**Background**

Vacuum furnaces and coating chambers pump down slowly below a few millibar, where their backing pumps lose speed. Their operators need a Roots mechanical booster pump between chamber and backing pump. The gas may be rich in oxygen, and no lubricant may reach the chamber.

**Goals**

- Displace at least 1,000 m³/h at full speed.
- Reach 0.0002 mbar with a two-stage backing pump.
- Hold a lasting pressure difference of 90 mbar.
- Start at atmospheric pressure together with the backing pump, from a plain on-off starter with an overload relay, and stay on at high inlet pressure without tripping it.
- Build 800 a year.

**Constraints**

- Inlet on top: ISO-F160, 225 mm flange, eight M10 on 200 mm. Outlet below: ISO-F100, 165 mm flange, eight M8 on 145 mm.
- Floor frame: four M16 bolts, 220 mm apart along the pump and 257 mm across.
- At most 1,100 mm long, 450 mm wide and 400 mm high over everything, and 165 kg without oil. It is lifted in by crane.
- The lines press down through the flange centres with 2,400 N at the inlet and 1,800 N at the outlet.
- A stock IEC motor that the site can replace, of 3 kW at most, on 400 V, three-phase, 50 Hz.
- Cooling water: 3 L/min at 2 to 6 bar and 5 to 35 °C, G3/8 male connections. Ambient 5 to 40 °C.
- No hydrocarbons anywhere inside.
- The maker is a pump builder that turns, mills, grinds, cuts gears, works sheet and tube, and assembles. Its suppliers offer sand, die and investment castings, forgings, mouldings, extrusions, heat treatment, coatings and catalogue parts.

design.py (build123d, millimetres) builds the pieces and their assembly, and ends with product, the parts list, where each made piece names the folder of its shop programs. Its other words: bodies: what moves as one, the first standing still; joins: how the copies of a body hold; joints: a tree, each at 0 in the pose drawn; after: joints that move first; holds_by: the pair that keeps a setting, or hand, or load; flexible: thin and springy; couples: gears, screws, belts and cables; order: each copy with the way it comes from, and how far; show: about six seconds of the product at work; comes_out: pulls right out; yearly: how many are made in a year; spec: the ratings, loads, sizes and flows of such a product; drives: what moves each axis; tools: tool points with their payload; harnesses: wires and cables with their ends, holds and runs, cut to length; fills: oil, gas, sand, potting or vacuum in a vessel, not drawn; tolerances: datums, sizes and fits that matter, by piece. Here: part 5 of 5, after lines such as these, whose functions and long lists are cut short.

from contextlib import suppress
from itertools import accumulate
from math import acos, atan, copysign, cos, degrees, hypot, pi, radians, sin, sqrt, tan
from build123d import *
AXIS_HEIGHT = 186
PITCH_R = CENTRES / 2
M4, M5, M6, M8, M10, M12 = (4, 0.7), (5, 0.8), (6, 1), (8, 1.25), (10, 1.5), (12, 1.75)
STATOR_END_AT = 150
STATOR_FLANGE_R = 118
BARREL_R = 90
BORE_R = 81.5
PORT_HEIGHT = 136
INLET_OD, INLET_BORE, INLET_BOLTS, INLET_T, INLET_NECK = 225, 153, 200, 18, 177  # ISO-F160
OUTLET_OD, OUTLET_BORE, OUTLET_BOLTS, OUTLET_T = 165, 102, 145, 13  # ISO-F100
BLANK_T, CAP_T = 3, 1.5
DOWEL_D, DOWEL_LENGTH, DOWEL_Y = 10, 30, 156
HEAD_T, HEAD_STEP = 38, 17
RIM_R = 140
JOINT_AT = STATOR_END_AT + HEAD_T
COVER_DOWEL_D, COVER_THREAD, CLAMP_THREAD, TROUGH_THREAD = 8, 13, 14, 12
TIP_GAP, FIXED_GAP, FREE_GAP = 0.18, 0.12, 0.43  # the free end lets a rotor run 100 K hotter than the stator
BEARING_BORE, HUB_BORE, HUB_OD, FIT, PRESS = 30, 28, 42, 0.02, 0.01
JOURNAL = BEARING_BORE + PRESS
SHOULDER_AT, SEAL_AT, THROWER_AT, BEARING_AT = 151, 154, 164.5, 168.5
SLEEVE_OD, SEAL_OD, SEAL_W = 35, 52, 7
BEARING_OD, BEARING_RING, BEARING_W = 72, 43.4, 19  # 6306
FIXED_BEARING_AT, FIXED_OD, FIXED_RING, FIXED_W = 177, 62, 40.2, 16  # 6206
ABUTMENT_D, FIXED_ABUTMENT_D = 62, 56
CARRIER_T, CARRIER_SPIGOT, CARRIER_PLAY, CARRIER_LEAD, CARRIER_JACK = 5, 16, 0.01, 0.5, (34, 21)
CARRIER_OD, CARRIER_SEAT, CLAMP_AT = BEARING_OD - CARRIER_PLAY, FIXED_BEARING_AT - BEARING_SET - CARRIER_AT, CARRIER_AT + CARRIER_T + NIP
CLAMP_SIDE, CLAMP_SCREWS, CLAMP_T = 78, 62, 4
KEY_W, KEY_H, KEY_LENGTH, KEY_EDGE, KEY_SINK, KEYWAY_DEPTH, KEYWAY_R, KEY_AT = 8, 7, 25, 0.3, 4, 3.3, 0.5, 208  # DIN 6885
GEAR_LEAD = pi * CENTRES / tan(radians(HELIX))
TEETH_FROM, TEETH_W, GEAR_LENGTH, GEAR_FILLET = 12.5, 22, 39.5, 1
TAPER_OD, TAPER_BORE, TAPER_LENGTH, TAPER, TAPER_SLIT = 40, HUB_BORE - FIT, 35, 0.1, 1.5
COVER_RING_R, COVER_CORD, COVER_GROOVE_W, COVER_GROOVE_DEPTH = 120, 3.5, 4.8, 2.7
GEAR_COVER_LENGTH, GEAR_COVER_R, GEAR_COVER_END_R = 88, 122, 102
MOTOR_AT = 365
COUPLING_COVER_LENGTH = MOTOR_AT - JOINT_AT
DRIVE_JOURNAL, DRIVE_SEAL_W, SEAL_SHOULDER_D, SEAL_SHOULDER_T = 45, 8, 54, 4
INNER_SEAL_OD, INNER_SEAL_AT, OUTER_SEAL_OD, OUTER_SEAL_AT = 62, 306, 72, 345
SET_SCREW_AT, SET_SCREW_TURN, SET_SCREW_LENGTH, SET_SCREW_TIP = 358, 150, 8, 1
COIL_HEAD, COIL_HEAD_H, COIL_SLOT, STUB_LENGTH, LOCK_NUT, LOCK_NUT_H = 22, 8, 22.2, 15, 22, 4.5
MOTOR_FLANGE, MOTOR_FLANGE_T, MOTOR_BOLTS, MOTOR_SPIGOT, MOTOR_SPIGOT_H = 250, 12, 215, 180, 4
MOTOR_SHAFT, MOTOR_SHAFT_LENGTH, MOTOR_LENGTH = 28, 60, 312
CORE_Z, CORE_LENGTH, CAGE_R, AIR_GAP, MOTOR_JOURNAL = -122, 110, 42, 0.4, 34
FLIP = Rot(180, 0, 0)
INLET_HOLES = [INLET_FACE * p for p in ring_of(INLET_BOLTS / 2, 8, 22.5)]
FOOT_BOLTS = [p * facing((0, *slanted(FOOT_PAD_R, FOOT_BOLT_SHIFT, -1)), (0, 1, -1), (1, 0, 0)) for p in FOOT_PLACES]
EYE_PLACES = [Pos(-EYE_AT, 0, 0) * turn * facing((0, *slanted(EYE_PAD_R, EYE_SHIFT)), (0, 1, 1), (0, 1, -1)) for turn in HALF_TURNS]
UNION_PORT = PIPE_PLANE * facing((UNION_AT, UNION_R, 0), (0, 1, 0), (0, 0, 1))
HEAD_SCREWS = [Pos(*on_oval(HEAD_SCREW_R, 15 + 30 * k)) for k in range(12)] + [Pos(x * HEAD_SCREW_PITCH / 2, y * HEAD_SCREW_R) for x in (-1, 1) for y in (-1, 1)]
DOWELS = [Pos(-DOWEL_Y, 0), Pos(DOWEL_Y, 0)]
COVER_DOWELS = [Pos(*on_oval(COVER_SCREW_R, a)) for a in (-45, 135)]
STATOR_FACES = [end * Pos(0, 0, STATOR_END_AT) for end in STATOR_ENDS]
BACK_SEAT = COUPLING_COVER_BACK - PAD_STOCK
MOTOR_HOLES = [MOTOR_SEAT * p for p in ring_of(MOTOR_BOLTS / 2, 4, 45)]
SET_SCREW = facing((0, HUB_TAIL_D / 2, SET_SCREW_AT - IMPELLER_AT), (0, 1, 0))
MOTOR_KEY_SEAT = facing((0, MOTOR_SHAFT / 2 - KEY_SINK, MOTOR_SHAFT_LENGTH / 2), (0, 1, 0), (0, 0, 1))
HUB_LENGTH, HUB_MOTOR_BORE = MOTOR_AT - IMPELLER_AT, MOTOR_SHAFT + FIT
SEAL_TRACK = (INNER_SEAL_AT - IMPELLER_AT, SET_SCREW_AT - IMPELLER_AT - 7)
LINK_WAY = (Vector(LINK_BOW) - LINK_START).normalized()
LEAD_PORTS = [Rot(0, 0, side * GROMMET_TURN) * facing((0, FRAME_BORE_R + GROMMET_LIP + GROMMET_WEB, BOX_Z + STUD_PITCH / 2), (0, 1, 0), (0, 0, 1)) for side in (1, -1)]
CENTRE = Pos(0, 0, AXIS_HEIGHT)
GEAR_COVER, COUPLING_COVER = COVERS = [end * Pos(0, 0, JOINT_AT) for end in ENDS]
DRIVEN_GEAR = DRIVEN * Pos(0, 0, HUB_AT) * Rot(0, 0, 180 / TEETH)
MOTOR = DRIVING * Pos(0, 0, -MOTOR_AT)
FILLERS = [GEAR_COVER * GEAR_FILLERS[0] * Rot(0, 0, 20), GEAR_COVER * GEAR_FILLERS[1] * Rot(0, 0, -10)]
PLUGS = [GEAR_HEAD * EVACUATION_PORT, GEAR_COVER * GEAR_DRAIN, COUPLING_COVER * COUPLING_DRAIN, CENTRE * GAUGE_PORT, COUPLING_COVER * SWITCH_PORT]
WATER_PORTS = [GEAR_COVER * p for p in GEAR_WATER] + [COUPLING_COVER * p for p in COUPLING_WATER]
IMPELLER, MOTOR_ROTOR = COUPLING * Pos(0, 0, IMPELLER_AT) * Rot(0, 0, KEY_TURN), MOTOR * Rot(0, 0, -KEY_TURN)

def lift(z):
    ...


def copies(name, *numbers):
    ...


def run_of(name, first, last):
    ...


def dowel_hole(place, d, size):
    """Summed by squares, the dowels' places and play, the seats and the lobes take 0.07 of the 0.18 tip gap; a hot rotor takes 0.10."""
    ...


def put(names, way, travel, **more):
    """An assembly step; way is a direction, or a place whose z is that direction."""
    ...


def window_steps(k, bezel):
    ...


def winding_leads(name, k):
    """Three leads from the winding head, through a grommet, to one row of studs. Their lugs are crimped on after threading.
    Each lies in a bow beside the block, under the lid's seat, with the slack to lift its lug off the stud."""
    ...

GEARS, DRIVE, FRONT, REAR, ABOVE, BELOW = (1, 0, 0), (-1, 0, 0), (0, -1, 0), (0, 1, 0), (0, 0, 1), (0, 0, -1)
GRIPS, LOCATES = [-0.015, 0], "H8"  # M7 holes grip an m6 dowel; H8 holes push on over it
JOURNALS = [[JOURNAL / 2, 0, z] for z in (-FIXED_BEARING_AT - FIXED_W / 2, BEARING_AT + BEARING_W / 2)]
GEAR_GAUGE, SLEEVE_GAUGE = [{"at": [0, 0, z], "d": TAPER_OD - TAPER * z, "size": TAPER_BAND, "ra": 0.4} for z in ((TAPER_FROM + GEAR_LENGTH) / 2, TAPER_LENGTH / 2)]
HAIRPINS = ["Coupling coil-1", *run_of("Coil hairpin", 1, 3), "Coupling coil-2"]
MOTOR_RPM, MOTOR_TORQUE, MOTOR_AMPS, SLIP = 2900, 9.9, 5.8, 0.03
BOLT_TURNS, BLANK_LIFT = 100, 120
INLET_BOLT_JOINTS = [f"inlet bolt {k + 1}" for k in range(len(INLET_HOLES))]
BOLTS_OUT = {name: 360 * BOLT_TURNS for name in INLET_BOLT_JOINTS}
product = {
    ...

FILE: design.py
    "joins": [
        *[[f"Rubber pad-{k}", f"Foot-{k}", "press"] for k in range(1, 5)],
        *[[c, "Stator-1", "press"] for c in run_of("Foot pin", 1, 4) + run_of("Headplate dowel", 1, 2) + run_of("Headplate diamond pin", 1, 2)],
        *[[c, "Drive headplate-1", "press"] for c in ["Cover dowel-1", "Cover diamond pin-1"] + run_of("Rotor seal", 3, 4)],
        *[[c, "Gear headplate-1", "press"] for c in run_of("Rotor seal", 1, 2)],
        *[[c, "Driving rotor-1", "press"] for c in ("Bearing inner ring-1", "Fixed bearing inner ring-2")],
        *[[c, "Driven rotor-1", "press"] for c in ("Bearing inner ring-2", "Fixed bearing inner ring-1")],
        *[[c, "Coupling cover-1", "press"] for c in ("Drive seal-1", "Outer drive seal-1")],
        *[[c, "Gear cover-1", "press"] for c in run_of("Nameplate pin", 1, 6)],
        # the cooler is brazed in the furnace
        *[[tube, plate, "braze"] for tube in HAIRPINS for plate in ("Coil fins-1", "Coil stay-1")],
        *[[f"Return bend-{k + 1}", tube, "braze"] for k in range(4) for tube in HAIRPINS[k:k + 2]],
        # silver brazed by torch
        *[[f"Coil end-{k + 1}", tube, "solder"] for k, tube in enumerate(["Gear coil-1", "Gear coil-1", *copies("Coupling coil", 1, 2)])],
        ["Feed flange-1", "Feed tube-1", "solder"],
        # compression fittings: each nut swages an olive onto the tube, and can be undone
        *[["Link tube-1", c, "crimp"] for c in run_of("Water elbow", 1, 2)],
        *[["Equalising pipe-1", c, "crimp"] for c in ("Pipe elbow-1", "Pipe union-1")],
        ["Cable gland seal-1", "Gland blanking plug-1", "clamp"],  # the dome nut closes the seal on the plug
    ],
    "joints": [
        {"name": "motor", "type": "hinge", "on": "frame", "moves": "motor", "at": [-MOTOR_AT, -PITCH_R, AXIS_HEIGHT], "axis": GEARS},
        {"name": "driving rotor", "type": "hinge", "on": "frame", "moves": "driving rotor", "at": [0, -PITCH_R, AXIS_HEIGHT], "axis": GEARS},
        {"name": "driven rotor", "type": "hinge", "on": "frame", "moves": "driven rotor", "at": [0, PITCH_R, AXIS_HEIGHT], "axis": GEARS},
        *[{"name": name, "type": "screw", "on": "frame", "moves": name, "at": list((CENTRE * p).position), "axis": ABOVE, "pitch": M10[1],
           "range": [0, 360 * BOLT_TURNS], "comes_out": True} for name, p in zip(INLET_BOLT_JOINTS, INLET_HOLES)],
        {"name": "inlet blank", "type": "slide", "on": "frame", "moves": "inlet blank", "at": [0, 0, AXIS_HEIGHT + PORT_HEIGHT], "axis": ABOVE,
         "range": [0, BLANK_LIFT], "comes_out": True, "after": BOLTS_OUT, "holds_by": "hand"},
        {"name": "outlet cap", "type": "slide", "on": "frame", "moves": "outlet cap", "at": [0, 0, AXIS_HEIGHT - PORT_HEIGHT], "axis": BELOW,
         "range": [0, AXIS_HEIGHT - PORT_HEIGHT - CAP_T], "comes_out": True, "holds_by": ["Outlet cap-1", "Stator-1"]},
    ],
    "couples": [
        # The oil carries the torque between wheels that never touch; the slip rises from 3% under vacuum to a stall at 72 mbar
        {"follows": "driving rotor", "drive": "motor", "ratio": 1 - SLIP, "between": ["Coupling runner-1", "Coupling impeller-1"]},
        {"follows": "driven rotor", "drive": "driving rotor", "ratio": -1, "between": ["Driven gear-1", "Driving gear-1"]},
    ],
    "drives": [{"joint": "motor", "by": ["Motor housing-1", "Motor shaft-1"], "rated": MOTOR_TORQUE, "peak": 28, "speed": 6 * MOTOR_RPM, "brake": False}],
    "tools": [],
    # Supply: 400 V three-phase, 50 Hz, 5.8 A and earth, from the user's isolator, stop button, 16 A gG fuses, contactor and overload relay (set to 5.8 A).
    # Beside the motor, the only electric part is the temperature switch; the user wires its contact into the contactor's coil circuit.
    # The pump is sold without a mains cable, so its wiring ends at the terminal block:
    #   L1, L2, L3   studs V1, U1, W1   5.8 A   lower tier: 1 mm2 winding lead; upper tier: the user's 1.5 mm2 core; M4 ring lugs, 1.2 N m
    #   STAR         studs W2, U2, V2   5.8 A   lower tier: 1 mm2 winding lead; upper tier: the star link
    #   PE           earth screw        0 A     the user's green and yellow 1.5 mm2 core, cut longest; its M4 ring lug lies on the frame's bare boss
    # The gland and the room under the lid take the user's 4 x 1.5 mm2 rubber cable. Gland and terminals all stay on the frame, and no lead crosses a joint.
    "harnesses": [winding_leads("Winding starts", 0), winding_leads("Winding ends", 1)],
    # The coupling cover holds two fills, the sump's and the seal reservoir's
    "fills": [{"in": "Coupling cover-1", "of": "PFPE oil", "litres": 2.4 + 0.125}, {"in": "Gear cover-1", "of": "PFPE oil", "litres": 1.25}],
    "tolerances": {
        "Stator": {"general": "ISO 2768-mK", "datums": [[-STATOR_END_AT, 0, BARREL_R], [0, -PITCH_R - BORE_R, 0], [0, PITCH_R + BORE_R, 0]],
                   "features": [*[{"at": [0, s * (PITCH_R + BORE_R), 0], "size": "H7", "position": 0.04, "ra": 1.6} for s in (-1, 1)],
                                {"at": [STATOR_END_AT, 0, BARREL_R], "place": 0.03},
                                *[dowel_hole(face * p, DOWEL_D, GRIPS) for face in STATOR_FACES for p in DOWELS]]},
        **{name: {"general": "ISO 2768-mK", "datums": [[0, BARREL_R, 0], *[[s * PITCH_R, BEARING_OD / 2, HEAD_T - BEARING_W / 2] for s in (1, -1)]],
                  "features": [*[{"at": [s * PITCH_R, BEARING_OD / 2, HEAD_T - BEARING_W / 2], "size": "H7", "position": 0.03, "ra": 0.8} for s in (1, -1)],
                               {"at": [0, COVER_RING_R, HEAD_T], "place": 0.05},
                               *[dowel_hole(p * FLIP, DOWEL_D, LOCATES) for p in DOWELS], *[dowel_hole(lift(HEAD_T) * p, COVER_DOWEL_D, GRIPS) for p in cover_dowels]]}
           for name, cover_dowels in (("Drive headplate", COVER_DOWELS), ("Gear headplate", []))},
        "Coupling cover": {"datums": [[0, RIM_R - 3, 0], [PITCH_R, INNER_SEAL_OD / 2, INNER_SEAL_AT - JOINT_AT + DRIVE_SEAL_W / 2]],
                           "features": [{"at": [PITCH_R, MOTOR_SPIGOT / 2, COUPLING_COVER_LENGTH - MOTOR_SPIGOT_H / 2], "size": "H7", "position": 0.04},
                                        *[dowel_hole(p * FLIP, COVER_DOWEL_D, LOCATES) for p in COVER_DOWELS]]},
        # The rotors' datums are the lobes' drive-end face and both journals; lobes and journals are finished between the same centres.
        **{name: {"general": "ISO 2768-fH", "datums": [[BORE_R - 3, 0, FIXED_GAP - STATOR_END_AT], *JOURNALS],
                  "features": [*[{"at": point, "size": "js5", "ra": 0.4} for point in JOURNALS],
                               *[{"at": [s * (BORE_R - TIP_GAP), 0, 0], "size": [-0.02, 0.02], "position": 0.05, "ra": 1.6} for s in (1, -1)],
                               {"at": [BORE_R - 3, 0, STATOR_END_AT - FREE_GAP], "place": 0.03},
                               {"at": [(JOURNAL + SLEEVE_OD) / 4, 0, -SHOULDER_AT], "place": 0.02},
                               {"at": [(HUB_BORE - FIT) / 2, 0, KEY_AT], "size": "js5", "position": 0.02}]}
           for name in ("Driving rotor", "Driven rotor")},
        **{name: {"datums": [[(JOURNAL + SLEEVE_OD) / 4, 0, 0]], "features": [{"at": [(JOURNAL + SLEEVE_OD) / 4, 0, length], "place": 0.02}]}
           for name, length in (("Shaft sleeve", THROWER_AT - SHOULDER_AT), ("Oil thrower", BEARING_AT - THROWER_AT), ("Bearing spacer", FIXED_BEARING_AT - BEARING_AT))},
        "Bearing carrier": {"general": "ISO 2768-mK", "datums": [[CLAMP_SIDE / 2 - 1, 0, 0], [CARRIER_OD / 2, 0, -CARRIER_SPIGOT / 2]],
                            "features": [{"at": [CARRIER_OD / 2, 0, -CARRIER_SPIGOT / 2], "size": "js5", "ra": 0.8},
                                         {"at": [FIXED_OD / 2, 0, CARRIER_SEAT / 2], "size": "H6", "position": 0.01, "ra": 0.8},
                                         {"at": [(FIXED_ABUTMENT_D + FIXED_OD) / 4, 0, CARRIER_SEAT], "place": 0.03}]},

        # The teeth are ISO 1328 grade 7 to the ground bore; the gears are rolled together and kept as a pair.
        "Driving gear": {"general": "ISO 2768-fH", "datums": [[HUB_OD / 2 - 2, 0, 0], [HUB_BORE / 2, 0, GEAR_LENGTH / 2]],
                         "features": [{"at": [HUB_BORE / 2, 0, GEAR_LENGTH / 2], "size": "H6", "ra": 0.4}, {"at": [HUB_OD / 2 - 2, 0, GEAR_LENGTH], "place": 0.02}]},
        # Both cones are 1:10, ISO 1947 AT6, ground to plug and ring gauges, sized at mid length and blued to 80%; the sleeve is gauged on a mandrel of the shaft's size.
        # With the shaft's limits and the nut's pull, the gear stands within 0.5 of its place, and has 2 of room.
        "Driven gear": {"general": "ISO 2768-fH", "datums": [[0, HUB_OD / 2, GEAR_LENGTH], GEAR_GAUGE["at"]], "features": [GEAR_GAUGE]},
        "Taper sleeve": {"general": "ISO 2768-fH", "datums": [[0, TAPER_OD / 2 - 2, 0], [0, TAPER_BORE / 2, TAPER_LENGTH / 2]],
                         "features": [{"at": [0, TAPER_BORE / 2, TAPER_LENGTH / 2], "size": "H6", "ra": 0.4}, {**SLEEVE_GAUGE, "position": 0.01}]},
        "Drive hub": {"general": "ISO 2768-mK", "datums": [[MOTOR_JOURNAL / 2, 0, HUB_LENGTH], [HUB_MOTOR_BORE / 2, 0, HUB_LENGTH - MOTOR_SHAFT_LENGTH / 2]],
                      "features": [{"at": [HUB_MOTOR_BORE / 2, 0, HUB_LENGTH - MOTOR_SHAFT_LENGTH / 2], "size": "JS6", "ra": 0.8},  # slides on the IEC shaft, 28 j6
                                   {"at": [DRIVE_JOURNAL / 2, 0, sum(SEAL_TRACK) / 2], "size": "h8", "position": 0.02, "ra": 0.4}]},
    },
    # Anaerobic flange sealant closes both stator joints metal to metal, so it adds nothing to the end gaps; it rings each screw hole and lies
    # under each head. It, the sealant on the taper threads, and the thread lock on all screws that turn or lie in the oil are not drawn
    "order": [
        {"group": "finned block", "steps": [{"put": ["Coil fins-1"]}, put("Coil stay-1", GEARS, 10), put(HAIRPINS, GEARS, BACK_SEAT), put(run_of("Return bend", 1, 4), DRIVE, 15)]},
        {"put": ["Stator-1"]},
        *[put(f"{name}-{k + 1}", p, 30) for k, p in enumerate(FOOT_BOLTS) for name in ("Foot pin", "Foot", "Foot washer", "Foot bolt")],
        put(run_of("Rubber pad", 1, 4), BELOW, 25),  # pulled out on site, where four M16 bolts through their holes hold the pump against its motor's overhang
        # pumping chamber
        put(["Headplate dowel-2", "Headplate diamond pin-2"], DRIVE, 20),
        put(["Headplate dowel-1", "Headplate diamond pin-1"], GEARS, 20),
        put("Drive headplate-1", DRIVE, 30),
        put(run_of("Headplate screw", len(HEAD_SCREWS) + 1, 2 * len(HEAD_SCREWS)), DRIVE, 55),
        put("Driving rotor-1", GEARS, 450),
        put("Driven rotor-1", GEARS, 460),
        put("Gear headplate-1", GEARS, 110),
        put(run_of("Headplate screw", 1, len(HEAD_SCREWS)), GEARS, 55),
        put(copies("Dowel plug", 1, 2), GEARS, 15),
        put(copies("Dowel plug", 3, 4), DRIVE, 15),
        # each seal follows its sleeve, back first over a fitting cone that then comes off the journal, so the lip is laid the way it points
        *[put(copies(name, 3, 4), DRIVE, 135) for name in ("Shaft sleeve", "Rotor seal", "Oil thrower")],
        *[put(copies(name, 1, 2), DRIVE, 115) for name in ("Bearing spacer", "Bearing carrier")],
        *[put([f"Fixed bearing inner ring-{k}", f"Fixed bearing outer ring-{k}"], DRIVE, 115) for k in (1, 2)],
        *[put(copies(name, 1, 2), GEARS, 100) for name in ("Shaft sleeve", "Rotor seal", "Oil thrower")],
        *[put([f"Bearing inner ring-{k}", f"Bearing outer ring-{k}"], GEARS, 85) for k in (1, 2)],
        *[put(copies(name, 1, 2), GEARS, 65) for name in ("Wave spring", "Spring cap")],
        put(run_of("Clamp screw, thread lock", 1, 8), GEARS, 20),
        # end gaps, with the wave springs pressing: each carrier is screwed down on trial shims, with the shaft nut tight on a setting sleeve;
        # the gap is felt through the inlet, and the shims are changed until it is 0.10 to 0.14. It is felt again once gears and runner are tight
        put(copies("Bearing shim", 1, 2), ABOVE, 45),
        put(copies("Bearing shim", 3, 4), BELOW, 45),
        *[put(copies(name, 1, 2), DRIVE, 95) for name in ("Nip shim", "Clamp plate")],
        put(run_of("Carrier screw, thread lock", 1, 8), DRIVE, 25),
        # timing gears; the lobes are set with feeler gauges before the taper is drawn tight
        put("Key-1", ABOVE, 15),
        {"put": ["Key-2"], "path": [[0, 0, KEY_H], [-KEY_LENGTH, 0, 0]]},
        *[put(name, GEARS, 65) for name in ("Driving gear-1", "Shaft washer-1", "Shaft nut-1", "Taper sleeve-1")],
        put("Driven gear-1", GEARS, 65, lead=-GEAR_LEAD, at=list(DRIVEN_GEAR.position)),
        *[put(name, GEARS, 30) for name in ("Shaft washer-2", "Shaft nut-2", "Splash disc-1", run_of("Disc screw, thread lock", 1, 3))],
        # fluid coupling
        *[put(name, DRIVE, 25) for name in ("Shaft washer-3", "Shaft nut-3", "Equalising filter-1")],
        put("Passage plug-1", BELOW, 12),
        {"group": "feed", "steps": [{"put": ["Feed tube-1"]}, put("Feed flange-1", ABOVE, 15)]},
        {"group": "trough", "steps": [{"put": ["Oil trough-1"]}, *[put(name, BELOW, 15) for name in ("@feed", run_of("Feed screw, thread lock", 1, 2))]]},
        put("@trough", DRIVE, 95),
        put(run_of("Trough screw", 1, 2), DRIVE, 40),
        *[put(name, DRIVE, 95) for name in ("Coupling shell-1", "Coupling runner-1", "Shaft washer-4", "Shaft nut-4")],
        {"group": "impeller", "steps": [{"put": ["Coupling impeller-1"]}, put("Drive hub-1", DRIVE, 35), put(run_of("Hub screw", 1, 6), DRIVE, 95)]},
        put("@impeller", DRIVE, 30),  # the hub rests on the steady until the motor takes it
        put(run_of("Shell screw", 1, 8), DRIVE, 20),
        # covers with their coils
        {"group": "gear cooler", "steps": [{"put": ["Gear coil-1"]}, put(copies("Coil end", 1, 2), BELOW, 15)]},
        {"group": "coupling cooler", "steps": [{"put": ["@finned block"]}, put(copies("Coil end", 3, 4), DRIVE, 20)]},  # then tested at 9 bar, and with helium
        {"group": "gear cover", "steps": [{"put": ["Gear cover-1"]}, {"put": ["@gear cooler"], "path": [[0, 0, 32], [-GEAR_COVER_LENGTH, 0, 0]]},
                                          *[put(copies(name, 1, 2), BELOW, 20) for name in ("Coil O-ring", "Coil nut")]]},
        {"group": "coupling cover", "steps": [{"put": ["Coupling cover-1"]}, put("@coupling cooler", GEARS, 190),
                                              *[put(copies(name, 3, 4), DRIVE, 20) for name in ("Coil O-ring", "Coil nut")], put(copies("Stay screw, thread lock", 1, 2), GEARS, 25)]},
        *[put(name, GEARS, 65) for name in ("Cover O-ring-1", "@gear cover")],
        put(run_of("Cover screw", 1, 10), GEARS, 30),
        put(["Cover dowel-1", "Cover diamond pin-1"], DRIVE, 20),
        *[put(name, DRIVE, 185) for name in ("Cover O-ring-2", "@coupling cover")],
        put(run_of("Cover screw", 11, 20), DRIVE, 30),
        # drive seals, on a sleeve that centres the hub; then the motor, with the ramped key in its shaft
        *[put(name, DRIVE, 65) for name in ("Drive seal-1", "Outer drive seal-1")],
        # the motor comes wired and shut; these are its maker's steps, and the way into the box for test and service
        {"group": "wired motor", "steps": [{"put": ["Motor housing-1", "Motor terminal box-1", "Motor rating plate-1", "Motor cowl-1", "Motor shaft-1"]},
                                           *[put(f"Lead grommet-{k + 1}", MOTOR * p, 6) for k, p in enumerate(LEAD_PORTS)],
                                           *[put(names, ABOVE, 60) for names in (
                                               "Mains terminal block-1", run_of("Block screw", 1, 2), run_of("Terminal washer", 1, 6), run_of("Terminal nut", 1, 6),
                                               "Star link-1", run_of("Terminal washer", 7, 12), run_of("Terminal spring washer", 1, 6), run_of("Terminal nut", 7, 12),
                                               "Earth washer-1", "Earth spring washer-1", "Earth screw-1",
                                               "Motor lid gasket-1", "Motor terminal lid-1", run_of("Motor lid screw", 1, 2))]]},
        {"group": "keyed motor", "steps": [{"put": ["@wired motor"]}, put("Motor key-1", MOTOR_ROTOR * MOTOR_KEY_SEAT, 15)]},
        put("@keyed motor", DRIVE, 70),
        put("Motor leg-1", BELOW, 65),
        *[{"put": [f"{name}-{k + 1}"], "path": [[-40, 0, 0], list((COUPLING_COVER * p).position - MOTOR.position)]}
          for k, p in enumerate(MOTOR_HOLES) for name in ("Motor washer", "Motor bolt")[k > 1:]],  # the leg serves the lower two as washer
        # the set screw was started in the open, under the slot at the rear; a long key now runs it down the ramp, to 2 N m.
        # Through the side hatch the shell is seen to draw back, and then to spin free of the rotors
        put("Hub set screw-1", IMPELLER * SET_SCREW, SET_SCREW_LENGTH),
        put(["Cable gland-1", "Cable gland seal-1"], REAR, 15),
        put("Gland blanking plug-1", REAR, 25),
        # windows, pipes and plugs
        *[put(name, FRONT, 30) for name in ("Side plate O-ring-1", "Side plate-1", run_of("Side plate screw", 1, 8))],
        *[step for k, bezel in enumerate(["Tall bezel-1", *run_of("Bezel", 1, 3)]) for step in window_steps(k + 1, bezel)],
        *[put(name, DRIVE, 20) for name in ("Water elbow-2", "Pipe extension-1", "Pipe elbow-1")],
        {"group": "link", "steps": [{"put": ["Link tube-1"]}, put("Water elbow-1", -LINK_WAY, 30)]},
        put("@link", BELOW, 30),
        *[put(name, UNION_PORT, 30) for name in ("Pipe union-1", "Equalising pipe-1")],
        *[put(f"{name}-{k + 1}", p, 20) for k, p in enumerate(FILLERS) for name in ("Filler O-ring", "Filler plug")],
        *[put(name, p, 30) for k, p in enumerate(PLUGS) for name in (f"Sealing ring-{k + 1}", [*run_of("Hexagon plug", 1, 3), "Gauge plug-1", "Temperature switch-1"][k])],
        *[put(name, ABOVE, 20) for name in ("Collar sealing ring-1", "Collar plug-1", "Vent cap-1")],
        *[put(f"Eye bolt-{k + 1}", p, 20) for k, p in enumerate(EYE_PLACES)],
        *[put(name, GEARS, 10) for name in ("Nameplate-1", run_of("Nameplate pin", 1, 6))],
        *[put(name, ABOVE, 20) for name in ("Inlet blank-1", run_of("Inlet bolt", 1, 8))],
        put("Outlet cap-1", BELOW, 30),
    ],
    "show": [
        {"move": BOLTS_OUT, "seconds": 1},
        {"move": {"inlet blank": BLANK_LIFT, "outlet cap": AXIS_HEIGHT - PORT_HEIGHT - CAP_T}, "seconds": 1},
        {"move": {"motor": 1440}, "seconds": 4.5, "steady": True},
    ],
    "spec": {
        "size": [953, 380, 334],  # without the gear window's bezel and the equalising pipe
        "grams": 150000,  # without its 3.8 litres of oil
        "volts": 400, "watts": 3000, "rpm": MOTOR_RPM, "ip": 44, "mbar": 0.0002, "range_c": [5, 40],
        "mates": [["Stator-1", "ISO-F160 flange", [0, 0, AXIS_HEIGHT + PORT_HEIGHT], ABOVE],
                  ["Stator-1", "ISO-F100 flange", [0, 0, AXIS_HEIGHT - PORT_HEIGHT], BELOW],
                  ["Coil end-4", "G3/8"], ["Coil end-2", "G3/8"]],
        "vacuum": ["Stator-1", "Drive headplate-1", "Gear headplate-1", "Gear cover-1", "Coupling cover-1", "Side plate-1", "Equalising pipe-1"],
        "wetted": ["Stator-1", "Drive headplate-1", "Gear headplate-1", "Driving rotor-1", "Driven rotor-1", *run_of("Shaft sleeve", 1, 4), *run_of("Rotor seal", 1, 4)],
        "meets": ["air", "O2", "PFPE oil"],
        "loads": [{"on": "Stator-1", "newtons": 2400, "way": BELOW, "at": [0, INLET_BOLTS / 2, AXIS_HEIGHT + PORT_HEIGHT]},
                  {"on": "Stator-1", "newtons": 1800, "way": BELOW, "at": [0, OUTLET_BOLTS / 2, AXIS_HEIGHT - PORT_HEIGHT]},
                  {"joint": "driving rotor", "newton_metres": MOTOR_TORQUE},
                  *[{"in": tube, "bar": 6} for tube in (*HAIRPINS, "Gear coil-1", "Link tube-1")]],
        # Gas flows freely from the inlet to the lobes and from the lobes to the outlet; between them it travels in shut pockets.
        "flows": [{"of": "air", "bar": 0.09, "in": [0, 0, AXIS_HEIGHT + STATOR_FLANGE_R], "out": [0, -PITCH_R / 2, AXIS_HEIGHT + PITCH_R]},
                  {"of": "air", "bar": 0.09, "in": [0, -PITCH_R / 2, AXIS_HEIGHT - PITCH_R], "out": [0, 0, AXIS_HEIGHT - STATOR_FLANGE_R]},
                  {"of": "water", "bar": 6, "bore": 7, "in": list((WATER_PORTS[3] * lift(STUB_LENGTH - 3)).position), "out": list((WATER_PORTS[1] * lift(STUB_LENGTH - 3)).position)}],
    },
}
